**Kick-off: self-driving snow blower**

Property-care firms want driveways cleared overnight without sending anyone out. We will build them a battery-powered robot snow blower, in a field-trial run of 100 a year. It is a middle-priced product: cost counts, but a trial robot that breaks down costs us more.

**Work.** It clears a strip at least 450 mm wide through 250 mm of fresh snow and throws it 5 m. At each end of the driveway it must change the throwing side by itself within 10 s. Throwing distance is set once for each site. Travel speed is 0.5 m/s; it may slow down in deep snow. Driveways slope up to 15 %, with slab edges standing 10 mm proud and loose stones up to 30 mm.

**Power.** 36 V. The drives together take no more than 1,800 W at rated load. It must run for half an hour at full load on one charge.

**Size.** At most 1,200 mm long, 700 mm wide, 1,400 mm high and 85 kg.

**Navigation.** It finds its place by radio ranging to three beacons on poles round the driveway. Its own ranging aerial must stand at least 1 m above the ground, in clear view all round.

**Safety.** It stops by itself for people and obstacles on every side. It also needs an emergency stop button outside, which brings everything that cuts or throws to rest within 5 s.

**Environment.** Down to -20 °C, with wet snow, salt and meltwater that freezes again overnight. Wear parts must be replaceable in a customer's garage.

**Our shop.** We are sheet-metal workers and welders with a small machine shop. At this volume we can pay for a few small moulds, but not for an injection mould the size of the body.

# The design

**What the snow asks for**

I start with the snow. A 532 mm wide intake in 250 mm of powder at 100 kg/m³ takes in 13.3 kg per metre of travel. At 0.5 m/s that is 6.7 kg/s, and throwing it off paddles that run at 24 m/s takes 6.7 × 24² = 3.9 kW: half leaves with the snow, half is lost in bringing it up to speed. All the drives together may draw 1.8 kW, so full depth at full speed is out of reach. A rotor with 1.1 kW at its shaft throws about 1.9 kg/s: 0.14 m/s at full depth, or 0.5 m/s in 70 mm. The brief allows slowing down.

**One rotor or two stages**

A slow auger feeding a separate impeller would be gentler on stones. But it needs a second shaft, an angle gearbox and about 100 mm more length. That would still fit 1,200 mm, but it pushes the 10 kg rotor group 100 mm forward and the centre of mass about 15 mm. I have only 29 mm to spare there, so I take a single stage.

The rotor is 250 mm across and turns at 1,800 rpm: 188 rad/s × 0.125 m = 24 m/s at the tips. Opposite-handed two-start flights feed two central paddles. Steel out to the full diameter would leave 4 mm to the housing, and a 30 mm stone would jam at once. So the steel stops at 90 mm radius, 39 mm from the housing, and screwed-on polyurethane edges do the rest and fold over stones.

The paddles are 80 mm wide in an 84 mm duct. The duct's back leans 10° and aims the stream at the chute. The bore is 94 mm in the throat, 95 in the turning ring and 96 in the collar. The throat is polyethylene, to which snow sticks poorly.

**Tracks behind a heavy nose**

The tracks must run in the cleared strip: they span 472 mm behind the 532 mm intake. They cannot go much further forward, because the tread passes the bulkhead with 18 mm to spare, or 15 mm with the idler fully forward. With the 7.5 kg battery in the tail, I estimate the centre of mass 29 mm behind the idler axle and 206 mm up. The front axle then carries 86 % of the weight. Rear-driven wheels would spin, and driving all four needs more gearing. A track puts the rear motor's pull under the loaded front axle.

Eleven-tooth wheels at 60 mm pitch and 18 links give a 210 mm wheelbase. Each sprocket has a 250 W worm gearmotor giving 16 N m at 50 rpm, which is 0.55 m/s. Two tracks push with 2 × 16 / 0.105 = 305 N. A 15 % slope takes 99 N of that at 68 kg; the rest is for rolling and snow. The worms hold the robot when parked.

At full recoil and peak torque a sprocket sees about 1.25 kN, 41 mm outside its outer bearing. That is 51 N m, or 65 MPa of bending in the 20 mm journal. The outer 6004 bearing takes 1.25 × 63 / 22 = 3.6 kN, against a static rating of 5 kN.

Both idlers share one floating axle, pushed in its middle by one die spring: 14 mm × 99 N/mm = 1.4 kN. Two separate tensioners would need two settings. Packed snow can push the axle back 5 mm. The wheel notches break through the rim, so the drive bars press snow out.

**Turning the rotor, and stopping it**

A 1,200 W motor at 4,500 rpm drives the rotor through a six-rib belt, 100 to 40 mm. Its 2.5 N m become about 6 N m after losses. At the 12 N m peak, the ring of steel between keyway and end thread in the 17 mm pulley seat, 11 mm outside and 8 mm inside, would carry the torsion alone at 64 MPa, and the M5 cross bolt sees 600 N per shear plane, about 42 MPa. The bolt is not the fuse: in a jam the edges fold, the belt slips and the driver trips. Self-aligning flange bearings accept a welded housing's errors.

The stop button drops the contactor and a relay that shorts the motor through resistors. The rotor holds about ½ × 0.02 × 188² = 350 J, and I expect rest in about 2 s.

**Swinging the chute without cables**

The chute turns on an 80-tooth ring, driven by a 20-tooth pinion and a worm gearmotor. Rated torque is 6 N m. If the stream, 12 / 0.125 = 96 N at the rotor's peak torque and half that at its rated torque, hits half a bore off centre, it asks for at most 4.6 N m, and friction under the ring for about 1.2 N m more. The rubber wiper round the neck adds some drag, for which there is the 10 N m peak. At 24°/s, half a turn takes 7.5 s. The hood is set by hand with two knobs, so no cable crosses the turning joint.

**Sheet metal first**

At 100 a year the chassis and intake are mostly laser-cut steel, 1.5 to 3 mm, plugged together by tabs and welded, so the laser sets the places instead of a large fixture. The tub is S355, with its walls doubled from sprocket to idler. Body panels are aluminium. Shafts, hubs and spacers are turned. Only the tracks, the hood and the flight edges earn moulds.

The top cover is vacuum-formed ASA over a cheap tool. A folded metal one would blind the forward radar, which looks through it. Small housings are printed.

The scraper is an 8 mm rubber blade, 3 mm off the ground, which folds back at a slab edge. Steel skids ahead of it, also 3 mm clear, catch the nose first.

**A mast beside a 30 Hz rotor**

The ranging aerial sits on a 25 × 2 steel tube, held in a socket by a thumb screw. The socket stands on a braced steel bridge over the electronics, since a plastic cover would let it sway. I estimate natural frequencies of 25 Hz fore and aft and 35 Hz sideways, either side of the rotor's 30 Hz. The rotor passes through the lower one on every start. Both frequencies, and the sway at each start, have to be measured on the first robot before release; if the mast shakes too much, its tube or the bridge's brace must change.

**Wiring**

Heavy leads run from the battery through isolator, fuse and contactor to the power board. Signal looms are twisted and mostly tied down, boards are coated and plugs greased. The mast cable parts at a plug in its foot. Four radars watch for obstacles.

**Building and servicing it**

Weld and powder coat first. Then come the track drives, idler axle and tracks; scraper and skids; rotor, bearings and belt; chute drive, panels, electronics and battery; last the cover, chute and mast. For a track change, the side cover and side panel come off from outside, the panel's lamp and radar are unplugged, the jack screw is backed out, the wheels are unscrewed from their hubs, and track and wheels slide off together. The belt is tensioned from outside the intake's side plate.

**Check against the brief**

- Strip width: met, 532 mm.
- Snow depth: met at the inlet, whose lip is 305 mm up, at about 0.14 m/s. The side covers reach 35 mm beyond the cut on either side and must push through standing snow, which is to be tested.
- Throw of 5 m: to be tested; I expect about 6 m.
- Change of side: met at rated load, 7.5 s; to be tested with ice round the neck.
- Travel speed: met, 0.55 m/s, on clear ground, and 0.5 m/s in up to about 70 mm of such snow. Whether more than that counts as deep has to be asked of the buyer.
- 15 % slope: not shown yet. At 74 kg it takes 108 N of the 305 N push; rolling and snow have to be measured against the 197 N left, and grip is to be tested. Downhill, beyond about 14 %, the nose settles on its skids. Some 7 to 8 kg of snow in the intake does the same on the level, so steering and skid wear need a trial with the nose down.
- 10 mm slab edges: to be tested. The blade folds and the intake's side plates stand 12 mm up, but the skids must climb the edge on their turned-up ends, which reach 14 mm.
- 30 mm stones: they fit the 39 mm gap; jamming at the rotor's ends is to be tested.
- Power: met with the chute at rest, 38 A + 12 A at 36 V = 1,800 W for rotor and tracks. Chute and controls add up to 58 W. While the chute turns, the controller holds the rotor to 37 A: 49 A × 36 V + 12 W = 1,776 W.
- Half an hour: met with a warm pack, 1,260 Wh / 1,858 W = 41 min when new and 33 min at 80 % of its capacity; to be tested at -20 °C and with an aged pack. A 30 Ah pack would last only 28 min at that age, so this one has 35 Ah: 70 cells of 5 Ah, size 21700, in two layers of 5 × 7. In their holders they take about 113 × 158 × 150 mm of the 154 × 168 × 195 mm case, and 4.9 of its 7.5 kg. The pack's warmer holds the cells at 20 °C on the charger, so that they leave it warm.
- Size: met, 1,047 mm long over the stop button, 614 mm wide over the lamps, 1,245 mm high.
- Mass: met by estimate. The budget is 68 kg; as drawn it may come to 74 kg.
- Ranging aerial: height met, about 1.13 m up, and 0.3 m above the hood at its highest. The whip aerial's cable passes close to it under the beacon's cap, so ranging all round is to be tested; if the cable disturbs it, the cable must be led elsewhere.
- Stopping for obstacles on every side: missed. The flanks beside intake and tracks and a wedge 0.5 m long behind the tail are not seen. Before release both flanks and the middle of the tail need radars of their own, behind plastic windows; their number and places have to be worked out, and they ask more of the 12 V supply.
- Rotor at rest in 5 s: to be tested.
- Cold and wet: to be tested. The bay is splash-proof and drained, not tight.
- Garage service: met for edges, scraper, skids, belt and tracks.
- Moulds: met, no body-sized injection mould.
- Cost: not costed.

The further radars for flanks and tail are not in the model yet: it has only four.

Two more trade-offs remain. The rigid frame bridges sharp hollows, and throwing distance cannot change during a run.

design.py (build123d, millimetres) builds the pieces and their assembly, and ends with product, the parts list, where each made piece names the folder of its shop programs. Its other words: bodies: what moves as one, the first standing still; joins: how the copies of a body hold; joints: a tree, each at 0 in the pose drawn; holds_by: the pair that keeps a setting, or hand, or load; couples: gears, screws, belts and cables; rolls: how it runs on the floor; springs: their two ends; order: each copy with the way it comes from, and how far; show: about six seconds of the product at work; along: threaded on before the wire is fixed; yearly: how many are made in a year; spec: the ratings, loads, sizes and flows of such a product; drives: what moves each axis; harnesses: wires and cables with their ends, holds and runs, cut to length. Part 1 of 5:

FILE: design.py
"""Tracked autonomous snow blower with a single-stage rotor.

The nose points to -y and +x is the robot's left. Chassis sheets and body panels share one origin, on the
ground under the middle of the nose; turned pieces lie along their own z axis.
"""

from math import acos, atan2, cos, degrees, hypot, pi, radians, sin, tan

from build123d import *


LEFT, RIGHT = SIDES = (1, -1)
UP, DOWN, AHEAD, ASTERN = (0, 0, 1), (0, 0, -1), (0, -1, 0), (0, 1, 0)
PLATE, SKIN, THICK = 2, 1.5, 3  # sheet gauges
CLEAR = {3: 3.4, 4: 4.5, 5: 5.5, 6: 6.6, 8: 9}  # ISO 273 clearance holes
CLINCH = {3: (4.2, 6.3, 1.5), 4: (5.4, 7.9, 2), 5: (6.4, 8.7, 2), 6: (8.7, 11, 4)}  # hole, body, height
WIDE_WASHER_T = 1.2  # ISO 7093 M5

# Body
NOSE_X, BODY_X, TAIL_X = 300, 250, 140  # half widths
SHOULDER_Y, SHOULDER_R, TAIL_Y, TAIL_Z = 760, 20, 950, 100
NOSE_Z, RIM_Z, TOP_Z = 342, 360, 403
TOP_X, TOP_FRONT_Y, TOP_REAR_Y = 166, 98, 640  # the yellow plateau
EAVES, COVER_T, LEDGE = 2, 3, 30
GASKET_T, HATCH_GASKET_T, SQUEEZED = 3, 6, 2 / 3  # foam as cut, and the share left of it when fitted
COVER_HOLE, COVER_SPACER_D, SEAL_WASHER_T = 8, 14, 1.5  # the cover shrinks 2.7 in the cold
LIP_T, LIP_BITE = 2, 0.4  # rubber lips that shut the track wells, and how far the panels bend them back
COVER_FRONT_Y, COVER_EAR_X = 5, 280
SCALLOP_Y, SCALLOP = 395, [(168, 225, 402), (178, 217, 382), (218, 260, 377)]  # top, foot and lip of each side's hollow: x, half length, z
NOTCH = [(82, 50, 373), (82, 86, 378), (100, 108, TOP_Z)]  # lip, foot and top of the hollow behind the handle
SPINE_X, SPINE_TOP_X, SPINE_H, SPINE_T, SPINE_FRONT_Y = 102, 91, 27.5, 2.5, 112
SADDLE_Y = (454, 580)
BAY_X, BAY_Y = 82, (672, 880)  # battery opening
HATCH_L, HINGE_H, KNUCKLE_R, HINGE_W, HINGE_PIN_D, HINGE_PIN_L = 262, 5, 4.5, 60, 3, 190
LATCH_BACK = 212  # from the hinge
LATCH_GASKET_W, LATCH_GASKET_T = 3, 1.5  # in a groove under the latch's plate
ARCH_Z, ARCH_REAR_Y, PANEL_FRONT_Y = 236, 742, 412
BULGE_Y, RAMP_X, RAMP_Y, SIDE_COVER_Z = 378, BODY_X + 1.5, 418, 48
RECESS_U, RECESS_Z, RECESS_DEPTH, TAIL_LAMP_Z = (52, 168), (123, 325), 34, 270
BEAM_Y, BEAM_Z, BEAM_W, BEAM_H = 3, 328.5, 30, 25
HANDLE_X, HANDLE_H, HANDLE_D, HANDLE_R = 103, 54, 16, 28
LAMP_D, LAMP_L, SWITCH_HOLE = 16, 20, 22.3  # switch holes to IEC 60947-5-1

# Chassis
TUB_X, TUB_Z, FENDER_X, FENDER_Z, REAR_WALL_X = 126, 62, 245, 254, 232
TUB_FRONT_Y, TUB_REAR_Y = 300, 782
BULKHEAD_Y, BULKHEAD_Z = TUB_FRONT_Y - SKIN, 373
CHEEK_X, CHEEK_Z, CHEEK_REAR_Y, CHEEK_RAKE = 266, 12, 396, 0.15
CHEEK_OUT = CHEEK_X + PLATE
CHEEK_RIB, CHEEK_RIB_Y, CHEEK_RIB_L, LOW_POST_Z = 15, 64, 230, 75  # a square tube, which lies against the two lower cover posts
DECK_Z, FLOOR_Z, BROW_Z = FENDER_Z + PLATE, TAIL_Z + SKIN + PLATE, BEAM_Z - BEAM_H / 2
BRIDGE_X, BRIDGE_Z, BRIDGE_W, BRIDGE_H, BRIDGE_FOOT = 151, 398, 60, 25, 110
GUTTER_W, GUTTER_L, GUTTER_Z, GUTTER_FALL = 72, 104, 362, 3  # under the mast beam: its floor at the leg, and the fall toward there

# Tracks
TRACK_PITCH, TRACK_LINKS, WHEEL_TEETH = 60, 18, 11
TRACK_X, TRACK_W, TRACK_T, TREAD_H = 186, 100, 9, 12
WHEEL_R, WHEEL_W, WHEEL_WEB, WHEEL_RIM_R = 101, 40, 8, 89
SEAL_D, SEAL_W, SLEEVE_D = 35, 7, 25  # lip seals to DIN 3760, and the sleeves that they run on
LIMITER_D, LIMITER_HEAD = 10, 1.5  # steel bushes under the wheel screws
NOTCH_AT, NOTCH_R, NOTCH_RELIEF, DRIVE_BAR_R = 99, 10.5, 4, 9.5
TOOTH_TIP_R = 4  # lead-in for the drive bars
CORD_R, CORD_W, CORD_T = WHEEL_TEETH * TRACK_PITCH / (2 * pi), 92, 1.2  # the cord ply lies on the pitch line
WHEELBASE = (TRACK_LINKS - WHEEL_TEETH) * TRACK_PITCH / 2
DRIVE_Y, AXLE_Z = 650, WHEEL_R + TRACK_T + TREAD_H
IDLER_Y = DRIVE_Y - WHEELBASE
HUB_D, HUB_PCD, HUB_FACE_X = 80, 66, TRACK_X + WHEEL_W / 2 - WHEEL_WEB
SHAFT_D, SHAFT_END_D, KEY_W, KEY_L, KEY_DEPTH = 20, 18, 6, 25, 3.5  # DIN 6885 keys
HOUSING_X, HOUSING_D, GEARBOX_PCD, GEARBOX_W = TUB_X - PLATE - 10, 52, 75, 72
DRIVE_SHAFT_X, DRIVE_KEYS_Z = 62, (24, 117.5)
BEARINGS_END, END_PLAY = 37, 0.5  # from the gearbox's face to the far side of both drive bearings, and the room beyond them
TRACK_PLATE_X, AXLE_D, SLIDE_W, SLIDE_FLANGE_T, AXLE_PLAY = TUB_X + THICK, 25, 36, 4, 0.75  # the floating idler axle
TAKE_UP, RECOIL, RECOIL_SLANT = 3, 5, 6.5  # its travel ahead and astern, and the fall of its guides
RECOIL_SPRING = (12.5, 25, 62)  # ISO 10243, 99 N/mm, 76 free: rod, hole, fitted length; 1400 N, and 1900 N at full recoil
PLUNGER_END, PUSH_ROD_D, PUSH_ROD_ENDS, ROD_PIN_D = 48, 12, (25, 325), 4  # from the axle's centre
JACK_L, JACK_BOSS_D, JACK_BOSS_L, JACK_THREAD_L = 35, 20, 50, 14
JACK_PLATE_W, JACK_PLATE_T = 80, 6
TAIL_WHEEL, TAIL_WHEEL_R = (147, 886, 50), 25  # anti-tip wheels, 25 clear of level ground
TAIL_LEG_Y, TAIL_LEG, TAIL_LEG_Z = 809, (30, 50), 28
TAIL_BOLTS, TAIL_TIE = [(820, 39), (820, 88)], (870, 88)  # through the leg, and through a sleeve over the wheel

# Rotor
ROTOR_Y, ROTOR_Z, ROTOR_R, SCROLL_R = 165, 150, 125, 129
FLIGHT_X, FLIGHT_PITCH, FLIGHT_T, PADDLE_X = 41.5, 200, 2, 40
CORE_R, EDGE_R, FLIGHT_EDGE_T = 90, 70, 5  # the steel ends 39 inside the scroll; edges of 95 Shore A polyurethane lap it, and give way to stones
DRUM_D, DRUM_T, DRUM_X = 60, 1.5, 247
ROTOR_HUB_X, BEARING_X = DRUM_X + 2, 252  # 3 of play at each end, for the two weldments
CROSS_BOLT_X, CROSS_HOLE_D, ROTOR_PULLEY_X, ROTOR_PULLEY_L = -237, 5.1, 277, 12.5
ROTOR_ENDS = (0.5 - ROTOR_PULLEY_X - ROTOR_PULLEY_L, ROTOR_PULLEY_X)  # 0.5 short of the pulley's face, so that the end screw clamps the hub
PULLEY_SEAT_D, PULLEY_KEY = 17, (12, 5, 3)  # DIN 6885: length, width, depth in the shaft
EDGE_BOLT_R, PADDLE_BOLTS, FLIGHT_BOLTS, EDGE_T = (CORE_R + EDGE_R) / 2, (-20, 20), range(12, 180, 52), 8
SILL_ANGLE, SILL_L, SILL_BRACE, SCRAPER_T, SCRAPER_LAP = 55, 52, 27, 8, 20
FLANGE_PCD, FLANGE_CUP_D = 71.5, 55  # pressed flange unit PFL204: its bolts, and the root of its cup
WELD_NUT = (10.5, 0.9, 5.6)  # DIN 929 M8: hole for its collar, collar, hexagon
MOTOR_Y, MOTOR_Z, MOTOR_PCD, MOTOR_PILOT = 348, 299, 90, 70
BELT_X, BELT_W, BELT_T, RIB_PITCH, RIBS = 287.5, 14, 2, 2.34, 6  # ISO 9982 section PJ
ROTOR_PULLEY_D, MOTOR_PULLEY_D, ROLLER_D, ROLLER_AT = 100, 40, 34, (269, 250)
ROLLER_TRAVEL, ROLLER_SLANT = 24, 50
DUCT_X, DUCT_Y, DUCT_Z, DUCT_LEAN = PADDLE_X + 2, 190, ROTOR_Z + SCROLL_R + SKIN, 10

# Chute and mast
CHUTE_Y, CHUTE_Z, CHUTE_BORE, CHUTE_HALF, CHUTE_H, CHUTE_T, WALL = 245, 432, 95, 52, 168, 2.5, 3
PIVOT, KNOB_DROP, HOOD_RANGE = (5, 136), 33, (-5, 50)
HOOD_R, HOOD_CENTRE, HOOD_T, HOOD_BAND, FRICTION_T = 290, (210, -45), 3.6, (30, 0.8), 1.6  # the band along its back: wide, proud
BOLT_NECK = (6.48, 4.6)  # the largest square neck of DIN 603 M6: across, long
MODULE, RING_TEETH, PINION_TEETH, GEAR_W, BACKLASH = 2, 80, 20, 12, 0.2
RING_Z, NECK_D, SPIGOT_D, COLLAR_PCD, RETAINER_AT, MAGNET_AT = 378, 134, 106, 120, 92, 72
THROAT_Z, THROAT_MOUTH, THROAT_FLANGE_D, THROAT_FLANGE_T = DUCT_Z + PLATE, 100, 136, 5
SKIRT_D, LAP = 99, 8  # the ring's skirt hangs so far into the throat
PINION_Y = CHUTE_Y + MODULE * (RING_TEETH + PINION_TEETH) / 2
MAST_Y, MAST_D, MAST_WALL, MAST_Z, MAST_L = 495, 25, 2, 432, 616
MAST_LEAD, MAST_LEAD_L = 1, 3  # lead-in for the foot's O-ring, to ISO 3601-2
FOOT_D, FOOT_H, FOOT_PCD, THUMB_Z, THUMB_WAY = 52, 84, 38, 62, -125
BEACON_Z, BEACON_D, BAND_D, BAND_Z, CUP_H, BEACON_H = 1018, 64, 71, 77, 92, 140
WEEP_D, WEEP_PCD = 3, 48  # drain the cup's floor on both sides of its ribs
AERIAL_SEAL, AERIAL_GROOVE_R, AERIAL_GROOVE_H = (6, 1.5), 4.9, 1.15  # an O-ring, bore and cord, in the aerial's foot

# Electrics
BATTERY, BATTERY_Y = (154, 168, 195), 791
STRAP_X, STRAP_Y, STRAP_W, STRAP_T = 141, 766, 25, 1.2
TRAY_X, TRAY_Y, TRAY_Z = 146, (405, 703), DECK_Z + PLATE
BOARD_T, BOARD_Z = 1.6, DECK_Z + 10
POWER_BOARD, POWER_AT = (82, 150), (92, 490)
LEAD_PADS = {  # heavy leads soldered into the power board: minus, plus, hole
    "J1": ((11, 0), (25, 0), 4.4), "J2": ((-22, -15), (-22, -29), 4.4), "J3": ((1, -52), (15, -52), 4.4),
}
CONTROL_BOARD, CONTROL_AT = (130, 100), (-60, 615)
BEACON_BOARD, BEACON_BOARD_HOLES, BEACON_TIE_HOLES = (40, 82), [(-15, 20), (15, 20)], [(-4.5, -36), (4.5, -36)]
ROTOR_DRIVER, ROTOR_DRIVER_AT = (120, 70, 36), (-50, 452, TRAY_Z)
TRACK_DRIVER, TRACK_DRIVER_AT = (160, 80, 36), (0, 362, TUB_Z + PLATE)
COMPUTER, COMPUTER_AT = (70, 96, 30), (72, 618, TRAY_Z)
CONTACTOR, CONTACTOR_AT = (50, 50, 48), (185, 590, DECK_Z)
FUSE_BLOCK, FUSE_BLOCK_AT = (84, 36, 22), (-20, 685, TRAY_Z)  # under the hatch
BRAKE, BRAKE_AT = (60, 110, 40), (182, 368, DECK_Z)
RADAR, RADAR_AT, RADAR_HOLES = (60, 44, 16), (0, 125, 372), [(-23, -15), (23, -15)]
WINDOW_T, WINDOW, NEAR_RADAR_AT, NEAR_RADAR_TILT = 2.4, (-50, 50, 14, 72), 52, 30  # one wavelength thick; places and tilt on the scroll's brow
TAIL_RADAR_Z, RADAR_POST_D, RADAR_POST_H = 170, 10, 6.5


# ---------------------------------------------------------------- datum planes and hole patterns


def level(z):
    return Plane.XY.offset(z)


def across(x):
    return Plane.YZ.offset(x)


def station(y):
    return Plane.XZ.offset(-y)


def seat(point, normal=UP):
    """The face on which a screw's head, a nut or a unit bears."""
    return Plane(origin=point, z_dir=normal)


def axle(side, x, y, z):
    """A seat that looks outward on one side of the robot, with its y axis up."""
    return Plane(origin=(side * x, y, z), x_dir=(0, side, 0), z_dir=(side, 0, 0))


def polar(r, angle):
    return r * cos(radians(angle)), r * sin(radians(angle))


def spots(plane, points):
    return [Plane(plane.from_local_coords(p), plane.x_dir, plane.z_dir) for p in points]


def circle_of(plane, pcd, count=4, start=45):
    return spots(plane, [polar(pcd / 2, start + 360 * k / count) for k in range(count)])


def sunk(seats, depth):
    return [s.offset(-depth) for s in seats]


def behind(seats, depth):
    """The seats on the far side of a stack of that depth."""
    return [Plane(s.origin - s.z_dir * depth, s.x_dir, -s.z_dir) for s in seats]


def corners(width, length, inset=0):
    return [(i * (width / 2 - inset), j * (length / 2 - inset)) for i, j in ((-1, -1), (1, -1), (1, 1), (-1, 1))]


def facet(a, b, c):
    normal = (Vector(b) - Vector(a)).cross(Vector(c) - Vector(a))
    return Plane(origin=a, z_dir=normal if normal.Z > 0 else -normal)


def on_facet(plane, x, y, below=0):
    """The point over (x, y) that lies so far under a facet of the top cover."""
    o, n = plane.offset(-below).origin, plane.z_dir
    return (x, y, o.Z - (n.X * (x - o.X) + n.Y * (y - o.Y)) / n.Z)


def cheek_edge(z):
    """The y of the intake's raked front edge."""
    return (BROW_Z - z) * CHEEK_RAKE


RIM_X, UNDER_GASKET = BODY_X + EAVES, COVER_T + GASKET_T * SQUEEZED
FRONT_FACET = facet((0, 0, NOSE_Z), (1, 0, NOSE_Z), (0, TOP_FRONT_Y, TOP_Z))
REAR_FACET = facet((0, TOP_REAR_Y, TOP_Z), (1, TOP_REAR_Y, TOP_Z), (0, TAIL_Y + EAVES, RIM_Z))
SIDE_FACET = {s: facet((s * RIM_X, 0, RIM_Z), (s * RIM_X, 1, RIM_Z), (s * TOP_X, 0, TOP_Z)) for s in SIDES}
QUARTER_FACET = {
    s: facet((s * TOP_X, TOP_REAR_Y, TOP_Z), (s * RIM_X, SHOULDER_Y, RIM_Z), (s * (TAIL_X + EAVES), TAIL_Y + EAVES, RIM_Z))
    for s in SIDES
}
FACETS = [level(TOP_Z), FRONT_FACET, REAR_FACET, *SIDE_FACET.values(), *QUARTER_FACET.values()]
HOLLOWS = [[facet(a, b, (0, *b[1:])) for a, b in zip(NOTCH, NOTCH[1:])] + [facet(*[(s * x, y, z) for x, y, z in NOTCH]) for s in SIDES]]
for ends in ([[(s * x, SCALLOP_Y + end * half, z) for x, half, z in SCALLOP] for end in SIDES] for s in SIDES):
    HOLLOWS.append([facet(*ends[0]), facet(*ends[1]), facet(*ends[0][:2], ends[1][1]), facet(*ends[0][1:], ends[1][1])])
SLOPE = Plane(REAR_FACET.origin, (1, 0, 0), REAR_FACET.z_dir)
HINGE = spots(SLOPE, [(0, HATCH_L)])[0]  # on the cover, under the hinge pin
TAPER_WAY = Vector(TAIL_X - BODY_X, TAIL_Y - SHOULDER_Y, 0).normalized()
TAPER_L = hypot(BODY_X - TAIL_X, TAIL_Y - SHOULDER_Y)
TAPER = Plane((BODY_X, SHOULDER_Y, 0), TAPER_WAY, TAPER_WAY.cross(Vector(UP)))  # the tail's slanted left face
RAMP_WAY = Vector(RAMP_X - NOSE_X, RAMP_Y - BULGE_Y, 0).normalized()
RAMP = Plane((NOSE_X, BULGE_Y, 0), RAMP_WAY, RAMP_WAY.cross(Vector(UP)))  # the left side cover's slanted rear face
BROW_EDGE = [(120, ROTOR_Z + SCROLL_R), (26, BROW_Z - SKIN), (-14, BROW_Z - SKIN), (-28, 305)]
BROW = Plane((0, *BROW_EDGE[1]), (1, 0, 0), facet((0, *BROW_EDGE[0]), (0, *BROW_EDGE[1]), (1, *BROW_EDGE[1])).z_dir).offset(SKIN)  # its dry side
SILL = Plane(  # the scroll's straight lower end: y runs down to the ground, z into the steel
    (0, ROTOR_Y + SCROLL_R * sin(radians(SILL_ANGLE)), ROTOR_Z - SCROLL_R * cos(radians(SILL_ANGLE))),
    (1, 0, 0),
    (0, *polar(1, SILL_ANGLE - 90)),
)


def flipped(seats, side):
    """Seats of the left side, taken to either side."""
    return [seat((side * s.origin.X, s.origin.Y, s.origin.Z), (side * s.z_dir.X, s.z_dir.Y, s.z_dir.Z)) for s in seats]


def both(seats):
    return flipped(seats, LEFT) + flipped(seats, RIGHT)


def by_taper(u, inward):
    """The plan position so far along the slanted face, and so far inside it."""
    return tuple(TAPER.from_local_coords((u, 0, -inward)))[:2]


def unit_screws(size, at):
    """Two screws through the ears of a boxed electrical unit."""
    return spots(seat(at).offset(THICK), [(s * (size[0] / 2 + 7), 0) for s in SIDES])


def cover_screws(*ys):
    return [seat(on_facet(SIDE_FACET[LEFT], 234, y), SIDE_FACET[LEFT].z_dir) for y in ys]


CHEEK_COVER_SCREWS, PANEL_COVER_SCREWS = cover_screws(75, 210), cover_screws(500)
TAIL_COVER_SCREWS = both([seat(on_facet(REAR_FACET, 89, 933), REAR_FACET.z_dir)])
NOSE_COVER_SCREWS = both([seat(on_facet(FRONT_FACET, 140, 26), FRONT_FACET.z_dir)])
COVER_SCREWS = both(CHEEK_COVER_SCREWS + PANEL_COVER_SCREWS) + TAIL_COVER_SCREWS + NOSE_COVER_SCREWS
SPINE_FRONT_SCREWS = both([seat((68, 160, TOP_Z + SPINE_H))])
SADDLE_SCREWS = spots(level(TOP_Z + SPINE_H + PLATE), [(x, SADDLE_Y[1] - 9) for x in (-62, 0, 62)])
SPINE_SCREWS = SPINE_FRONT_SCREWS + sunk(SADDLE_SCREWS, PLATE)
HINGE_SCREWS = [(-18, -7), (18, -7)]
SIDE_PLATE_SCREWS = spots(across(NOSE_X + SKIN), [(85, 285), (110, LOW_POST_Z), (275, LOW_POST_Z), (352, 235)])
SIDE_COVER_SCREWS = sunk(SIDE_PLATE_SCREWS, SKIN) + spots(across(NOSE_X), [(235, 319)])
RAMP_SCREWS = spots(RAMP, [(16, 272), (16, 312)])
PANEL_FOOT_SCREWS = [seat((*by_taper(u, 16), TAIL_Z), DOWN) for u in (60, 110)]
TAIL_FOOT_SCREWS = both([seat((60, TAIL_Y - 16, TAIL_Z), DOWN)])
TAIL_SCREWS = [seat((TAIL_X - 14, TAIL_Y, z), ASTERN) for z in (125, 330)]
RECESS_HOLES = [(RECESS_U[0] - 13, sum(RECESS_Z) / 2), (RECESS_U[1] + 13, sum(RECESS_Z) / 2)]
RECESS_STUDS = spots(TAPER, RECESS_HOLES)
BLANKING_PLUG = axle(LEFT, BODY_X, 712, 325)
STOP_AT, ISOLATOR_AT, START_AT, CHARGE_AT = TAIL_SWITCHES = [
    Plane((x, TAIL_Y, z), (-1, 0, 0), ASTERN) for x, z in ((0, 306), (72, 316), (-80, 332), (-80, 288))
]
GROMMET_AT = seat((165, BULKHEAD_Y, 335), AHEAD)
HANDLE_SCREWS = [seat((s * HANDLE_X, BEAM_Y, BEAM_Z + BEAM_H / 2 - PLATE), DOWN) for s in SIDES]
POD_SCREW_IN, POD_LAMP = 14, Plane((28, -4, 0), UP, (1, -1, 0))
SCRAPER_BOLTS = behind(spots(SILL, [(x, SILL_L - SCRAPER_LAP / 2) for x in range(-240, 241, 80)]), 0)
SKID_AT, SKID_HOLES = (CHEEK_OUT, 125, 3), [(-32, 28), (32, 28)]  # 3 clear of level ground, so that the tracks carry all the weight
SKID_SCREWS = spots(axle(LEFT, *SKID_AT).offset(THICK), SKID_HOLES)
FLANGE_SCREWS = circle_of(axle(LEFT, CHEEK_OUT + 4, ROTOR_Y, ROTOR_Z), FLANGE_PCD, 2, 0)
MOTOR_FACE = axle(RIGHT, CHEEK_X, MOTOR_Y, MOTOR_Z)
MOTOR_SCREWS = circle_of(MOTOR_FACE.offset(PLATE), MOTOR_PCD)
GEARBOX_SCREWS = circle_of(axle(LEFT, TRACK_PLATE_X, DRIVE_Y, AXLE_Z), GEARBOX_PCD)
RECOIL_AXIS = Plane((0, IDLER_Y, AXLE_Z), (1, 0, 0), (0, *polar(1, -RECOIL_SLANT)))  # runs from the idler axle to the rear wall
AXLE_GUIDES = {s: Plane((s * TRACK_PLATE_X, IDLER_Y, AXLE_Z), RECOIL_AXIS.z_dir, (s, 0, 0)) for s in SIDES}
JACK_SCREW = RECOIL_AXIS.offset(PUSH_ROD_ENDS[1] + JACK_L)
THROAT_SCREWS = both(spots(seat((0, CHUTE_Y, THROAT_Z + THROAT_FLANGE_T)), [polar(61, angle) for angle in (-25, 35)]))
CHUTE_PLATE_SCREWS = both([seat((100, 314, BULKHEAD_Z + THICK))])
REAR_RETAINERS, FRONT_RETAINERS = (
    both(spots(seat((0, CHUTE_Y, BULKHEAD_Z + THICK)), [polar(RETAINER_AT, angle)])) for angle in (30, -60)
)
CHUTE_MOTOR_HOLES = [(x, y) for x in (-10, 30) for y in (-14, 14)]
CHUTE_MOTOR_SCREWS = spots(seat((0, PINION_Y, BULKHEAD_Z + THICK)), CHUTE_MOTOR_HOLES)
HOME_AT, HOME_HOLES = Plane((MAGNET_AT + 3.5, CHUTE_Y, BULKHEAD_Z), ASTERN, DOWN), [(-7, 3.5), (7, 3.5)]
HOME_SCREWS = spots(HOME_AT.offset(THICK), HOME_HOLES)
TRAY_SCREWS = both(spots(level(TRAY_Z), [(139, 415), (139, 686)]))
BRIDGE_SCREWS = both(spots(level(DECK_Z + THICK), [(BRIDGE_X + 18, MAST_Y + s * (BRIDGE_FOOT / 2 - 12)) for s in SIDES]))
STRAP_SCREWS = both([seat((STRAP_X, STRAP_Y, DECK_Z + STRAP_T))])
FOOT_SCREWS = circle_of(seat((0, MAST_Y, BRIDGE_Z - THICK), DOWN), FOOT_PCD)
BOARD_SCREWS = [
    s for size, at in ((POWER_BOARD, POWER_AT), (CONTROL_BOARD, CONTROL_AT))
    for s in spots(seat((*at, BOARD_Z + BOARD_T)), corners(*size, 5))
]
TRAY_UNIT_SCREWS = unit_screws(ROTOR_DRIVER, ROTOR_DRIVER_AT) + unit_screws(COMPUTER, COMPUTER_AT) + unit_screws(FUSE_BLOCK, FUSE_BLOCK_AT)
FENDER_UNIT_SCREWS = unit_screws(CONTACTOR, CONTACTOR_AT) + unit_screws(BRAKE, BRAKE_AT)
FAR_RADAR = Plane(RADAR_AT, (1, 0, 0), AHEAD)
NEAR_RADAR_FACE = Plane(  # on its window, which its lower edge touches
    (0, NEAR_RADAR_AT, WINDOW_T + RADAR[1] / 2 * sin(radians(NEAR_RADAR_TILT))), (-1, 0, 0), (0, *polar(1, -90 - NEAR_RADAR_TILT)))
WINDOW_HOLES = [(s * (WINDOW[1] + 9), sum(WINDOW[2:]) / 2) for s in SIDES]
WINDOW_SCREWS = behind(spots(BROW, WINDOW_HOLES), SKIN)
RADAR_SCREWS = spots(FAR_RADAR.offset(RADAR[2]), RADAR_HOLES)
TRACK_DRIVER_SCREWS = unit_screws(TRACK_DRIVER, TRACK_DRIVER_AT)
CAP_SCREWS = [axle(s, BAND_D / 2 - 1, 0, BAND_Z + 8) for s in SIDES]
CAP_INSERTS = sunk(CAP_SCREWS, (BAND_D - BEACON_D) / 2 - 1)
BEACON_BOARD_AT = axle(LEFT, -4, 0, 77)  # upright, like the aerials of the field beacons
DRAINS = both(spots(level(TUB_Z + PLATE), [(108, TUB_FRONT_Y + 15), (108, TUB_REAR_Y - 15)]))
DUCT_BACK = Plane(Vector(0, ROTOR_Y, ROTOR_Z) + (0, *polar(SCROLL_R, DUCT_LEAN)), (-1, 0, 0), (0, *polar(1, DUCT_LEAN)))  # y runs up

# The welded sheets plug into each other, so that the laser sets their places. Each tab's x runs along the edge
TAB_L, TAB_PLAY = 16, 0.2
TUB_FRONT_TABS = [Plane((s * x, TUB_FRONT_Y, z), along, AHEAD) for s in SIDES
                  for x, z, along in ((TUB_X - PLATE / 2, AXLE_Z, UP), (TRACK_X, FENDER_Z + PLATE / 2, (1, 0, 0)))]
TUB_REAR_TABS = [Plane((s * x, TUB_REAR_Y, z + PLATE / 2), (1, 0, 0), ASTERN) for s in SIDES for x, z in ((60, TUB_Z), (TRACK_X, FENDER_Z))]
BULKHEAD_TABS = {s: [Plane((s * CHEEK_X, BULKHEAD_Y + SKIN / 2, z), UP, (s, 0, 0)) for z in (90, 210)] for s in SIDES}
SCROLL_TABS = {s: [Plane((s * CHEEK_X, ROTOR_Y - 22, DUCT_Z - SKIN / 2), ASTERN, (s, 0, 0)),
                   Plane(SILL.from_local_coords((s * CHEEK_X, SILL_L - 12, SKIN / 2)), SILL.y_dir, (s, 0, 0))] for s in SIDES}
DECK_TABS = [Plane((s * 66, BULKHEAD_Y, DUCT_Z + PLATE / 2), (1, 0, 0), ASTERN) for s in SIDES]
DUCT_SIDE_TABS = [Plane((s * (DUCT_X + PLATE / 2), BULKHEAD_Y, DUCT_Z - 30), UP, ASTERN) for s in SIDES]
DUCT_BACK_TABS = {s: [Plane(DUCT_BACK.from_local_coords((-s * DUCT_X, up, PLATE / 2)), DUCT_BACK.y_dir, (s, 0, 0)) for up in (55, 92)]
                  for s in SIDES}


# ---------------------------------------------------------------- features


def outline(plane, points):
    """A closed sketch through (u, v) or (u, v, corner radius)."""
    with BuildSketch(plane) as sketch:
        Polygon(*[p[:2] for p in points], align=None)
        for u, v, radius in (p for p in points if len(p) == 3):
            fillet(sketch.vertices().sort_by_distance((u, v, 0))[0], radius)
    return sketch.sketch


def oblong(u0, u1, v0, v1, *radius):
    return [(u0, v0, *radius), (u1, v0, *radius), (u1, v1, *radius), (u0, v1, *radius)]


def symmetric(half):
    return half + [(-p[0], *p[1:]) for p in reversed(half)]


def pad(plane, points, depth, mode=Mode.ADD):
    extrude(outline(plane, points), amount=depth, dir=plane.z_dir, mode=mode)


def pocket(plane, points, depth):
    pad(plane, points, depth, Mode.SUBTRACT)


def turn(profile, mode=Mode.ADD):
    """Revolves (radius, z) about the z axis."""
    revolve(outline(Plane.XZ, profile), Axis.Z, mode=mode)


def bosses(seats, d, height):
    with Locations(*seats):
        Cylinder(d / 2, height, align=(Align.CENTER, Align.CENTER, Align.MIN))


def holes(seats, d, depth):
    with Locations(*seats):
        Cylinder(d / 2, depth, align=(Align.CENTER, Align.CENTER, Align.MAX), mode=Mode.SUBTRACT)


TAP_DRILL = {4: 3.3, 5: 4.2, 6: 5, 8: 6.8}


def tapped(seats, d, depth):
    """Blind threads of that depth, with the tap drill's run-out below them."""
    holes(seats, d, depth)
    holes(seats, TAP_DRILL[d], depth + d / 2)


def slots(seats, width, travel, depth, angle=0):
    with BuildSketch(*seats) as sketch:
        SlotCenterToCenter(travel, width, rotation=angle)
    extrude(sketch.sketch, amount=-depth, mode=Mode.SUBTRACT)


def tabs(seats, t, depth):
    for s in seats:
        pad(s, corners(TAB_L, t), depth)


def tab_slots(seats, t, depth):
    for s in seats:
        pocket(s, corners(TAB_L + TAB_PLAY, t + TAB_PLAY), depth)


def hexagon(flats):
    return [polar(flats / 2 / cos(pi / 6), 60 * k) for k in range(6)]


def ring(bore, d, z0, z1, edge=0):
    """The profile of a plain or chamfered ring; of a rod if the bore is 0."""
    a, b = bore / 2, d / 2
    if not edge:
        return oblong(a, b, z0, z1)
    inner = [(a + edge, z1), (a, z1 - edge), (a, z0 + edge), (a + edge, z0)] if bore else [(0, z1), (0, z0)]
    return [(b - edge, z0), (b, z0 + edge), (b, z1 - edge), (b - edge, z1), *inner]


def gear(teeth, z):
    """A sketch of 20 degree involute teeth, the first on +x."""
    pitch_r = MODULE * teeth / 2
    base_r, root_r, tip_r = pitch_r * cos(radians(20)), pitch_r - 1.25 * MODULE, pitch_r + MODULE

    def half_tooth(r):
        involute = lambda a: tan(a) - a
        thickness = (pi * MODULE / 2 - BACKLASH) / (2 * pitch_r)
        return degrees(thickness + involute(radians(20)) - involute(acos(min(base_r / r, 1))))

    radii = (root_r, pitch_r - MODULE / 4, tip_r)
    with BuildSketch(level(z)) as sketch:
        with BuildLine():
            for k in range(teeth):
                at, step = 360 * k / teeth, 360 / teeth
                rising = [polar(r, at - half_tooth(r)) for r in radii]
                falling = [polar(r, at + half_tooth(r)) for r in reversed(radii)]
                ThreePointArc(*rising)
                Line(rising[-1], falling[0])
                ThreePointArc(*falling)
                Line(falling[-1], polar(root_r, at + step - half_tooth(root_r)))
        make_face()
    return sketch.sketch


def fold(t, outward, *faces, radius=None, rolled=None):
    """Sheet metal of thickness t, drawn by the sharp corners of one of its sides.

    The first face is the base, and the drawn side looks toward outward. Each further face begins with the two
    corners on which it hangs from an earlier one. Bends get the inside radius (t if none is given; rolled gives
    another one for a face), and flanges that meet at a corner get an open seam.
    """
    sides = lambda face: list(zip(face, face[1:] + face[:1]))
    normal = lambda face: sum((a.cross(b) for a, b in sides(face)), Vector()).normalized()
    lies_on = lambda p, a, b: (p - a).length + (b - p).length - (b - a).length < 1e-6
    faces = [[Vector(p) for p in face] for face in faces]
    if normal(faces[0]).dot(Vector(outward)) < 0:
        faces[0].reverse()

    setback, bends = {}, []
    for child, face in list(enumerate(faces))[1:]:
        parent, edge, way = next(
            (i, k, (b - a).normalized()) for i in range(child) for k, (a, b) in enumerate(sides(faces[i]))
            if lies_on(face[0], a, b) and lies_on(face[1], a, b)
        )
        if (face[1] - face[0]).dot(way) > 0:
            face[:] = [face[1], face[0], *face[:1:-1]]
        angle = normal(faces[parent]).get_angle(normal(face))
        convex = normal(faces[parent]).cross(normal(face)).dot(way) > 0
        r = (rolled or {}).get(child, radius or t) + (t if convex else 0)
        setback[parent, edge] = setback[child, 0] = r * tan(radians(angle / 2))
        bends.append((parent, edge, child, way, angle, r if convex else -r))
    for i, face in enumerate(faces):
        for k, (a, b) in enumerate(sides(face)):
            for other in (f for f in faces if f is not face and a in f and b in f):
                setback.setdefault((i, k), t * tan(radians(normal(face).get_angle(normal(other)) / 2)) + 0.2)

    flats = []
    for i, face in enumerate(faces):
        n, flat = normal(face), []
        for k, corner in enumerate(face):
            before, after = (corner - face[k - 1]).normalized(), (face[(k + 1) % len(face)] - corner).normalized()
            shift = after * setback.get((i, (k - 1) % len(face)), 0) - before * setback.get((i, k), 0)
            flat.append(corner + shift / before.cross(after).dot(n))
        plane = Plane(origin=flat[0], z_dir=n)
        pad(plane, [tuple(plane.to_local_coords(p))[:2] for p in flat], -t)
        flats.append(flat)
    for parent, edge, child, way, angle, r in bends:
        (a, b), n = sides(flats[parent])[edge], normal(faces[parent])
        start = max(0, (flats[child][1] - a).dot(way))
        end = min((b - a).length, (flats[child][0] - a).dot(way))
        section = outline(Plane(a, way, way.cross(n)), oblong(start, end, -t, 0))
        revolve(section, Axis(a - n * r, way if r > 0 else -way), angle)


def flange(a, b, reach, inset=0):
    """A rectangular face on the edge from a to b, which stops short of both ends by inset."""
    a, b, reach = Vector(a), Vector(b), Vector(reach)
    step = (b - a).normalized() * inset
    return [a + step, b - step, b - step + reach, a + step + reach]


def handed(side):
    """Turns the left-hand piece that is being built into the right-hand one."""
    if side == RIGHT:
        mirror(about=Plane.YZ, mode=Mode.REPLACE)


# ---------------------------------------------------------------- welded chassis and intake


def pierce_for_axles(side):
    """The bearing housing's holes and the idler axle's window, through track plate and tub wall alike."""
    half, depth = SLIDE_W / 2, THICK + PLATE
    holes([axle(side, TRACK_PLATE_X, DRIVE_Y, AXLE_Z)], HOUSING_D + 0.5, depth)
    holes(flipped(GEARBOX_SCREWS, side), CLEAR[6], depth)
    pocket(AXLE_GUIDES[side], oblong(-half - TAKE_UP, half + RECOIL, -half - 0.2, half + 0.2, 2), -depth)


FENDER_EDGE = [(CHEEK_X, CHEEK_REAR_Y + 4), (FENDER_X, 416), (FENDER_X, 758), (REAR_WALL_X, TUB_REAR_Y)]


def make_tub():
    """Hat section between the tracks; its fenders carry the electrics."""
    y0, y1 = TUB_FRONT_Y, TUB_REAR_Y
    fender = [(TUB_X, y1), (TUB_X, y0), (CHEEK_X, y0), *FENDER_EDGE]
    faces = [flange((-TUB_X, y0, TUB_Z), (TUB_X, y0, TUB_Z), (0, y1 - y0, 0))]
    for s in SIDES:
        faces.append(flange((s * TUB_X, y0, TUB_Z), (s * TUB_X, y1, TUB_Z), (0, 0, FENDER_Z - TUB_Z)))
        faces.append([(s * x, y, FENDER_Z) for x, y in fender])
    with BuildPart() as part:
        fold(PLATE, DOWN, *faces)
        for s in SIDES:
            pierce_for_axles(s)
        holes(DRAINS, 6, PLATE)
        tabs(TUB_FRONT_TABS, PLATE, SKIN)
        tabs(TUB_REAR_TABS, PLATE, PLATE)
        holes(sunk(TRAY_SCREWS, PLATE) + sunk(BRIDGE_SCREWS, THICK) + sunk(STRAP_SCREWS, STRAP_T), CLINCH[5][0], PLATE)
        holes(sunk(FENDER_UNIT_SCREWS + TRACK_DRIVER_SCREWS, THICK), CLINCH[4][0], PLATE)
    return part.part


def make_track_plate():
    """Doubles the tub's wall from sprocket to idler; it is drawn in its left-hand place"""
    front, waist, rear, low, high, half = IDLER_Y - 38, DRIVE_Y - 90, DRIVE_Y + 66, TUB_Z + 6, AXLE_Z + 68, 30
    with BuildPart() as part:
        pad(across(TUB_X), [(front, AXLE_Z - half, 8), (waist, AXLE_Z - half, 20), (waist + 30, low, 20), (rear, low, 8), (rear, high, 25),
                            (waist + 38, high, 20), (waist, AXLE_Z + half, 20), (front, AXLE_Z + half, 8)], THICK)
        pierce_for_axles(LEFT)
    return part.part


def make_bulkhead():
    """Parts the snow from the electrics; its foot is welded along the scroll's back, and boxes the sill."""
    _, toe, sole = SILL.from_local_coords((0, SILL_BRACE, SKIN))
    edge = symmetric([(CHEEK_X, sole), (CHEEK_X, 341), (200, BULKHEAD_Z)])
    with BuildPart() as part:
        fold(SKIN, AHEAD, [(x, BULKHEAD_Y, z) for x, z in edge],
             flange((-195, BULKHEAD_Y, BULKHEAD_Z), (195, BULKHEAD_Y, BULKHEAD_Z), (0, 26, 0)),
             flange((-CHEEK_X, BULKHEAD_Y, sole), (CHEEK_X, BULKHEAD_Y, sole), (0, toe - BULKHEAD_Y, 0)))
        slots(spots(level(sole), [(x, (toe + BULKHEAD_Y) / 2) for x in range(-220, 221, 110)]), 12, 24, SKIN)  # drains
        holes(sunk(CHUTE_PLATE_SCREWS, THICK), CLINCH[5][0], SKIN)
        holes([GROMMET_AT], 20, SKIN)
        tabs(BULKHEAD_TABS[LEFT] + BULKHEAD_TABS[RIGHT], SKIN, PLATE)
        tab_slots(TUB_FRONT_TABS + DECK_TABS + DUCT_SIDE_TABS, PLATE, SKIN)
    return part.part


def pierce_for_jack(y, t, play):
    """The slanted jack boss's hole, in a sheet whose front face lies at y."""
    holes([seat((0, y, AXLE_Z - (y + t / 2 - IDLER_Y) * tan(radians(RECOIL_SLANT))), AHEAD)], JACK_BOSS_D + play, t)


def make_jack_plate():
    """Doubles the rear wall from floor to floor, and spreads the recoil spring's thrust into both"""
    with BuildPart() as part:
        pad(station(TUB_REAR_Y), oblong(-JACK_PLATE_W / 2, JACK_PLATE_W / 2, TUB_Z + PLATE, FLOOR_Z - PLATE - 0.5, 3), JACK_PLATE_T)
        pierce_for_jack(TUB_REAR_Y - JACK_PLATE_T, JACK_PLATE_T, 1)
    return part.part


def make_rear_wall():
    """Closes the tub and both track wells, braces the tail legs and takes the thrust of the recoil spring."""
    sill, inner, leg = TAIL_Z + SKIN, TUB_X - PLATE, TAIL_WHEEL[0] + TAIL_LEG[0] / 2
    with BuildPart() as part:
        pad(station(TUB_REAR_Y), symmetric([(leg, TUB_Z - 4), (leg + 20, sill), (REAR_WALL_X, sill), (REAR_WALL_X, DECK_Z + 4)]), -PLATE)
        pocket(station(TUB_REAR_Y), oblong(-inner, inner, sill, DECK_Z + 4), -PLATE)
        pierce_for_jack(TUB_REAR_Y, PLATE, 0.5)
        tab_slots(TUB_REAR_TABS, PLATE, PLATE)
    return part.part


def make_tail_floor():
    tongue, y = TUB_X - PLATE, TUB_REAR_Y + PLATE
    with BuildPart() as part:
        pad(level(FLOOR_Z), symmetric([(tongue, 704), (tongue, y), (231, y), (TAIL_X - 3, TAIL_Y - 4)]), -PLATE)
        holes(sunk(both(PANEL_FOOT_SCREWS) + TAIL_FOOT_SCREWS, SKIN), CLINCH[5][0], PLATE)
    return part.part


def make_battery_tray():
    width, length = BATTERY[0] + 6, BATTERY[1] + 5
    base = [(x, y, 0) for x, y in corners(width, length)]
    with BuildPart() as part:
        fold(SKIN, DOWN, base, *[flange(base[k - 1], base[k], (0, 0, 40), 6) for k in range(4)])
        pocket(level(0), oblong(-50, 50, -55, 55, 15), SKIN)
    return part.part


def make_cheek(side):
    """Side of the intake; the right one also carries the rotor motor and the belt roller."""
    ledge = lambda x, y: on_facet(SIDE_FACET[LEFT], x, y, UNDER_GASKET)
    x, front, rear = CHEEK_OUT, 58, CHEEK_REAR_Y
    edge = [(front, BROW_Z), (0, BROW_Z), (cheek_edge(CHEEK_Z), CHEEK_Z), (296, CHEEK_Z), (rear, 240)]
    with BuildPart() as part:
        fold(PLATE, (1, 0, 0), [ledge(x, rear), ledge(x, front), *[(x, y, z) for y, z in edge]],
             [ledge(x, front), ledge(x, rear), ledge(BODY_X - LEDGE, rear), ledge(BODY_X - LEDGE, front)])
        holes([axle(LEFT, x, ROTOR_Y, ROTOR_Z)], FLANGE_CUP_D + 1, PLATE)
        holes(sunk(FLANGE_SCREWS, 4), WELD_NUT[0], PLATE)
        holes(sunk(SKID_SCREWS, THICK), CLINCH[6][0], PLATE)
        holes(sunk(SIDE_COVER_SCREWS, NOSE_X - x), COVER_POST[0] + TAB_PLAY, PLATE)
        holes([axle(LEFT, x, IDLER_Y, AXLE_Z)], 2 * AXLE_Z + 8, PLATE)  # the track slides on and off through here
        tab_slots(SCROLL_TABS[LEFT] + BULKHEAD_TABS[LEFT], SKIN, PLATE)
        holes(sunk(CHEEK_COVER_SCREWS, UNDER_GASKET), CLINCH[5][0], PLATE)
        handed(side)
        if side == RIGHT:
            holes([MOTOR_FACE.offset(PLATE)], MOTOR_PILOT + 0.5, PLATE)
            holes(MOTOR_SCREWS, CLEAR[6], PLATE)
            slots([axle(RIGHT, x, *ROLLER_AT)], CLEAR[6], ROLLER_TRAVEL, PLATE, ROLLER_SLANT)
    return part.part


def make_scroll():
    """Sill, rolled back, roof and drip lip of the intake, in one sheet."""
    roof = ROTOR_Z + SCROLL_R
    apex = ROTOR_Y + SCROLL_R / tan(radians(SILL_ANGLE / 2))
    toe = tuple(SILL.from_local_coords((0, SILL_L)))[1:]
    path = [BROW_EDGE[0], (apex, roof), toe]
    strip = lambda a, b: flange((-CHEEK_X, *a), (CHEEK_X, *a), (0, b[0] - a[0], b[1] - a[1]))
    with BuildPart() as part:
        fold(SKIN, DOWN, *map(strip, path, path[1:]), *map(strip, BROW_EDGE, BROW_EDGE[1:]), rolled={1: SCROLL_R})
        mouth = Plane((0, ROTOR_Y, ROTOR_Z), (0, 1, 0), (1, 0, 0))
        pocket(mouth.offset(-DUCT_X), [(0, 0), polar(200, DUCT_LEAN), polar(200, 83.5)], 2 * DUCT_X)
        tabs(SCROLL_TABS[LEFT] + SCROLL_TABS[RIGHT], SKIN, PLATE)
        slots(SCRAPER_BOLTS, CLEAR[5], 4, SKIN, 90)
        pocket(BROW, oblong(*WINDOW, 6), -SKIN)
        holes(WINDOW_SCREWS, CLEAR[5], SKIN)
        holes(sunk(HANDLE_SCREWS, PLATE - BEAM_H - SKIN), 16, SKIN)
    return part.part


def make_duct_side():
    """Fills the corner between scroll, bulkhead and duct deck; it is drawn in its left-hand place."""
    with BuildPart() as part:
        pad(across(DUCT_X), oblong(DUCT_Y, BULKHEAD_Y, ROTOR_Z + 4, DUCT_Z), PLATE)
        holes([axle(LEFT, DUCT_X + PLATE, ROTOR_Y, ROTOR_Z)], 2 * (SCROLL_R + SKIN), PLATE)
        tabs(DUCT_SIDE_TABS[:1], PLATE, SKIN)
        tab_slots(DUCT_BACK_TABS[LEFT], PLATE, PLATE)
    return part.part


def make_duct_back():
    """Leaves the scroll on a tangent that aims the paddles' whole stream at the middle of the chute's bore."""
    length = (DUCT_Z - DUCT_BACK.offset(PLATE).origin.Z) / cos(radians(DUCT_LEAN))
    with BuildPart() as part:
        pad(DUCT_BACK, oblong(-DUCT_X, DUCT_X, 0.5, length), PLATE)
        tabs(DUCT_BACK_TABS[LEFT] + DUCT_BACK_TABS[RIGHT], PLATE, PLATE)
    return part.part


def make_duct_deck():
    with BuildPart() as part:
        with BuildSketch(level(DUCT_Z)):
            add(outline(Plane.XY, symmetric([(80, ROTOR_Y - 20, 6), (80, BULKHEAD_Y)])))
            with BuildSketch(mode=Mode.SUBTRACT):
                with Locations((0, CHUTE_Y)):
                    Circle(THROAT_MOUTH / 2)
                    Rectangle(2 * DUCT_X, THROAT_MOUTH, mode=Mode.INTERSECT)
        extrude(amount=PLATE, dir=UP)
        tabs(DECK_TABS, PLATE, SKIN)
        holes(sunk(THROAT_SCREWS, THROAT_FLANGE_T), CLINCH[5][0], PLATE)
        holes(sunk(FRONT_RETAINERS, THICK + CHUTE_POST[1] - PLATE), CHUTE_POST[0] + TAB_PLAY, PLATE)
    return part.part


def box_tube(plane, w, h, length, wall=PLATE):
    pad(plane, oblong(-w / 2, w / 2, -h / 2, h / 2, 3), length)
    pocket(plane, oblong(wall - w / 2, w / 2 - wall, wall - h / 2, h / 2 - wall, max(3 - wall, 0.3)), length)


BEAM_HOLES = [  # seats, diameter: handle screws, their access holes, lamp pod screws
    ([seat((s * HANDLE_X, 0, BEAM_H / 2)) for s in SIDES], CLEAR[8]),
    ([seat((s * HANDLE_X, 0, -BEAM_H / 2), DOWN) for s in SIDES], 16),
    ([seat((s * (CHEEK_OUT - POD_SCREW_IN), -BEAM_W / 2, 0), AHEAD) for s in SIDES], CLEAR[3]),
]
LEG_HOLES = [axle(LEFT, TAIL_LEG[0] / 2, y - TAIL_LEG_Y, z - TAIL_LEG_Z) for y, z in TAIL_BOLTS]
LEG_L = TAIL_Z + SKIN - TAIL_LEG_Z


def make_front_beam():
    with BuildPart() as part:
        box_tube(across(-CHEEK_OUT), BEAM_W, BEAM_H, 2 * CHEEK_OUT)
        for seats, d in BEAM_HOLES:
            holes(seats, d, PLATE)
    return part.part


def make_tail_leg():
    with BuildPart() as part:
        box_tube(level(0), *TAIL_LEG, LEG_L)
        holes(LEG_HOLES, CLEAR[6], TAIL_LEG[0])
    return part.part


COVER_POST, CHUTE_POST = (10, NOSE_X - SKIN - CHEEK_X), (12, BULKHEAD_Z - DUCT_Z)  # diameter, length


def make_post(d, length):
    """Welded into a hole of its sheet, flush with the far side, and tapped M5."""
    with BuildPart() as part:
        bosses([level(0)], d, length)
        tapped([level(length)], 5, 12)
    return part.part


def make_cover_post():
    return make_post(*COVER_POST)


def make_chute_post():
    return make_post(*CHUTE_POST)


def make_cheek_rib():
    """Stitch welded along the cheek, under the side cover: it leads a kerb's push on the skid back into the scroll"""
    with BuildPart() as part:
        box_tube(level(0), CHEEK_RIB, CHEEK_RIB, CHEEK_RIB_L, SKIN)
    return part.part


def make_cover_bracket():
    """Welded behind the front beam, under a screw of the cover's nose"""
    y, screw = BEAM_Y + BEAM_W / 2, NOSE_COVER_SCREWS[0].offset(-UNDER_GASKET)
    ledge = [on_facet(FRONT_FACET, *at, UNDER_GASKET) for at in oblong(-12, 12, y, y + 20)]
    with BuildPart() as part:
        fold(PLATE, UP, ledge, flange(*ledge[:2], (0, 0, -26)))
        holes([seat((0, screw.origin.Y, screw.origin.Z), screw.z_dir)], CLINCH[5][0], PLATE)
    return part.part


ROD_BORE = PUSH_ROD_D + 0.2

def make_jack_boss():
    """Welded through the rear wall: it guides the push rod's end, and is tapped M8 for the jack screw"""
    r, length = JACK_BOSS_D / 2, JACK_BOSS_L
    with BuildPart() as part:
        turn([(4, 0), (r - 0.5, 0), (r, -0.5), (r, 0.5 - length), (r - 0.5, -length), (ROD_BORE / 2 + 0.5, -length),
              (ROD_BORE / 2, 0.5 - length), (ROD_BORE / 2, -JACK_THREAD_L), (4, -JACK_THREAD_L)])
    return part.part


# ---------------------------------------------------------------- bolted-on wear parts


SCRAPER_SECTION = [(SILL_L - SCRAPER_LAP, 0), (86.5, 0), (86.5, 1.5), (82, SCRAPER_T), (SILL_L - SCRAPER_LAP, SCRAPER_T)]
SCRAPER_HOLES = [seat(SILL.to_local_coords(s.origin), DOWN) for s in SCRAPER_BOLTS]
SCRAPER_X = CHEEK_X - 3


def make_scraper():
    """Trip blade of 70 Shore A rubber: at a slab's lip its free edge folds back under the sill, and springs out again"""
    with BuildPart() as part:
        pad(across(-SCRAPER_X), SCRAPER_SECTION, 2 * SCRAPER_X)
        holes(SCRAPER_HOLES, CLEAR[5], SCRAPER_T)
    return part.part


def make_scraper_bar():
    with BuildPart() as part:
        pad(level(0), oblong(-SCRAPER_X, SCRAPER_X, SILL_L - SCRAPER_LAP, SILL_L, 2), PLATE)
        holes(SCRAPER_HOLES, CLEAR[5], PLATE)
    return part.part


def make_skid():
    """A runner with both ends turned up, which catches the nose before the scraper lands; its slotted web makes up for wear."""
    sole = [(x, 0, z) for x, z in oblong(-52, 52, 0, 34)]
    tips = [flange((s * 52, 0, 12), (s * 52, 0, 34), (s * 19, 11, 0)) for s in SIDES]
    with BuildPart() as part:
        fold(THICK, AHEAD, sole, flange((-46, 0, 0), (46, 0, 0), (0, 41, 0)), *tips, radius=6)
        slots(spots(level(THICK), SKID_HOLES), CLEAR[6], 6, THICK, 90)
    return part.part


def make_tail_arm():
    """Side plate of a tail wheel's fork, from the tail's floor down; its origin is the wheel's axle."""
    _, y, z = TAIL_WHEEL
    top = TAIL_Z - 1 - z
    with BuildPart() as part:
        pad(level(0), [(-94, top, 3), (-94, -27, 14), (17, -16, 15), (14, 28, 10), (22, top, 2)], THICK)
        holes(spots(level(THICK), [(0, 0)] + [(u - y, v - z) for u, v in [*TAIL_BOLTS, TAIL_TIE]]), CLEAR[6], THICK)
    return part.part


def make_tail_sleeve():
    with BuildPart() as part:
        turn(ring(6.2, 9.85, 0, TAIL_LEG[0]))
    return part.part


def make_tail_wheel():
    return make_turned((5, -14.5), (9, -14.5), (9, -11), (TAIL_WHEEL_R, -11, 6), (TAIL_WHEEL_R, 11, 6), (9, 11), (9, 14.5), (5, 14.5))


# ---------------------------------------------------------------- covers


COVER_PLAN = symmetric([
    (HANDLE_X - 10, COVER_FRONT_Y), (HANDLE_X - 10, COVER_FRONT_Y + 9, 8), (HANDLE_X + 10, COVER_FRONT_Y + 9, 8),
    (HANDLE_X + 10, COVER_FRONT_Y), (COVER_EAR_X, COVER_FRONT_Y, 4), (COVER_EAR_X, 32, 6), (RIM_X, 62, 20),
    (RIM_X, SHOULDER_Y, 30), (TAIL_X + EAVES, TAIL_Y + EAVES, 8),
])
BAY = oblong(-BAY_X, BAY_X, *BAY_Y, 8)
DECK_HOLES = [((0, CHUTE_Y), NECK_D + 4), ((0, MAST_Y), FOOT_D + 4)]


def hollow(planes, below):
    """All that lies over these planes, when they are lowered so far."""
    with BuildPart() as part:
        pad(level(RIM_Z), oblong(-NOSE_X, NOSE_X, 0, SHOULDER_Y), TOP_Z - RIM_Z + 1)
        for plane in planes:
            split(bisect_by=plane.offset(-below), keep=Keep.TOP)
    return part.part


def roof(below, plan, floor=NOSE_Z - 20):
    """All that lies within the plan and so far under the top cover's facets and hollows."""
    with BuildPart() as part:
        pad(level(floor), plan, TOP_Z - floor + 1)
        for plane in FACETS:
            split(bisect_by=plane.offset(-below), keep=Keep.BOTTOM)
        for planes in HOLLOWS:
            add(hollow(planes, below), mode=Mode.SUBTRACT)
    return part.part


def make_top_cover():
    with BuildPart() as part:
        add(roof(0, COVER_PLAN))
        add(roof(COVER_T, oblong(-NOSE_X, NOSE_X, -10, TAIL_Y + 10)), mode=Mode.SUBTRACT)
        pocket(level(RIM_Z), BAY, TOP_Z - RIM_Z)
        for at, d in DECK_HOLES:
            holes([seat((*at, TOP_Z))], d, COVER_T)
        holes(COVER_SCREWS, COVER_HOLE, COVER_T)
        holes(sunk(SPINE_SCREWS, SPINE_H) + spots(HINGE, HINGE_SCREWS), CLEAR[4], COVER_T)
    return part.part


def spine_form(inset, rear, floor=TOP_Z):
    """The spine as a solid, so far inside its outer skin."""
    lean, top = (SPINE_X - SPINE_TOP_X) / SPINE_H, TOP_Z + SPINE_H - inset
    flank = lambda z, more=0: SPINE_X - (z - TOP_Z) * lean - (inset + more) * hypot(1, lean)
    nose = facet((0, SPINE_FRONT_Y, TOP_Z), (1, SPINE_FRONT_Y, TOP_Z), (0, SPINE_FRONT_Y + 24, TOP_Z + SPINE_H))
    with BuildPart() as part:
        pad(station(rear), symmetric([(flank(floor), floor), (flank(top), top, 6 - inset)]), rear - TOP_FRONT_Y)
        split(bisect_by=nose.offset(-inset), keep=Keep.BOTTOM)
        fillet(part.faces().sort_by(Axis.Y)[0].edges().sort_by(Axis.Z)[1:], 4 - inset)
    return part.part


def make_spine():
    """Black fairing round chute and mast."""
    with BuildPart() as part:
        add(spine_form(0, TOP_REAR_Y - 1))
        add(spine_form(SPINE_T, TOP_REAR_Y), mode=Mode.SUBTRACT)
        split(bisect_by=station(SPINE_FRONT_Y + 1.5), keep=Keep.BOTTOM)  # no feather edge
        for at, d in DECK_HOLES:
            holes([seat((*at, TOP_Z + SPINE_H))], d, SPINE_T)
        holes(SPINE_SCREWS, CLEAR[4], SPINE_T)
    return part.part


def make_mast_saddle():
    """Raised panel across the spine, round the mast's foot."""
    with BuildPart() as part:
        add(spine_form(-PLATE, SADDLE_Y[1]))
        add(spine_form(-0.1, TOP_REAR_Y), mode=Mode.SUBTRACT)  # room for the glue
        split(bisect_by=station(SADDLE_Y[0]), keep=Keep.BOTTOM)
        split(bisect_by=level(TOP_Z + SPINE_H / 2), keep=Keep.TOP)
        holes([seat((0, MAST_Y, TOP_Z + SPINE_H + PLATE))], DECK_HOLES[1][1], PLATE)
        holes(SADDLE_SCREWS, CLEAR[4], PLATE)
    return part.part


def round_the_bay(z, width):
    """A sketch of a closed strip round the battery opening, from the hinge."""
    x, front, rear = BAY_X + 7, 15 - HATCH_L, -16
    with BuildSketch(level(z)) as sketch:
        for out, mode in ((width / 2, Mode.ADD), (-width / 2, Mode.SUBTRACT)):
            with Locations((0, (front + rear) / 2)):
                RectangleRounded(2 * (x + out), rear - front + 2 * out, 6 + out, mode=mode)
    return sketch.sketch


def round_the_latch(out=0):
    """The outline of the latch's body, or so far outside it."""
    return oblong(-16 - out, 16 + out, -28 - out, 26 + out, 3 + out)


def make_hatch():
    """Battery hatch; its origin lies on the cover under the hinge pin."""
    front, lean = 1 - HATCH_L, (SPINE_X - SPINE_TOP_X) / SPINE_H
    pin, latch = axle(LEFT, 0, 0, HINGE_H), seat((0, -LATCH_BACK, SPINE_H))
    back = Plane((0, 0, HINGE_H), (1, 0, 0), (0, *polar(1, 30))).offset(KNUCKLE_R - 0.1)
    with BuildPart() as room:
        pad(station(10), symmetric([(SPINE_X - WALL, 0), (SPINE_TOP_X - WALL * (1 - lean), SPINE_H - WALL, 3)]), 6 - front - WALL)
        split(bisect_by=back.offset(-WALL), keep=Keep.BOTTOM)
    with BuildPart() as part:
        pad(station(10), symmetric([(SPINE_X, 0), (SPINE_TOP_X, SPINE_H, 6)]), 10 - front)
        split(bisect_by=back, keep=Keep.BOTTOM)
        fillet(part.faces().sort_by(Axis.Y)[-1].edges().sort_by(Axis.Z)[1:], 4)
        add(room.part, mode=Mode.SUBTRACT)
        extrude(round_the_bay(SPINE_H - WALL, WALL), amount=HATCH_GASKET_T * SQUEEZED + WALL - SPINE_H)  # presses the gasket
        pocket(across(-SPINE_X), [(-6, 0), (12, 0), (12, HINGE_H + 1), (0, HINGE_H + 1)], 2 * SPINE_X)
        bosses([pin.offset(-SPINE_X + 4)], 2 * KNUCKLE_R, 2 * SPINE_X - 8)
        pocket(across(-HINGE_W / 2 - 0.4), oblong(-8, 8, 0, 2 * HINGE_H + 0.5), HINGE_W + 0.8)
        holes([pin.offset(SPINE_X)], HINGE_PIN_D + 0.5, 2 * SPINE_X)
        pocket(latch, round_the_latch(), -WALL)
    return part.part


def make_hinge_block():
    pin = axle(LEFT, HINGE_W / 2, 0, HINGE_H)
    with BuildPart() as part:
        pad(across(-HINGE_W / 2), [(-12, 0), (4, 0), (4, HINGE_H + 4, 3.9), (-12, HINGE_H + 4, 1)], HINGE_W)
        holes([pin], HINGE_PIN_D + 0.3, HINGE_W)
        holes(behind(spots(level(0), HINGE_SCREWS), 0), 5, HINGE_H + 4)
    return part.part


def make_hinge_pin():
    with BuildPart() as part:
        Cylinder(HINGE_PIN_D / 2, HINGE_PIN_L)
    return part.part
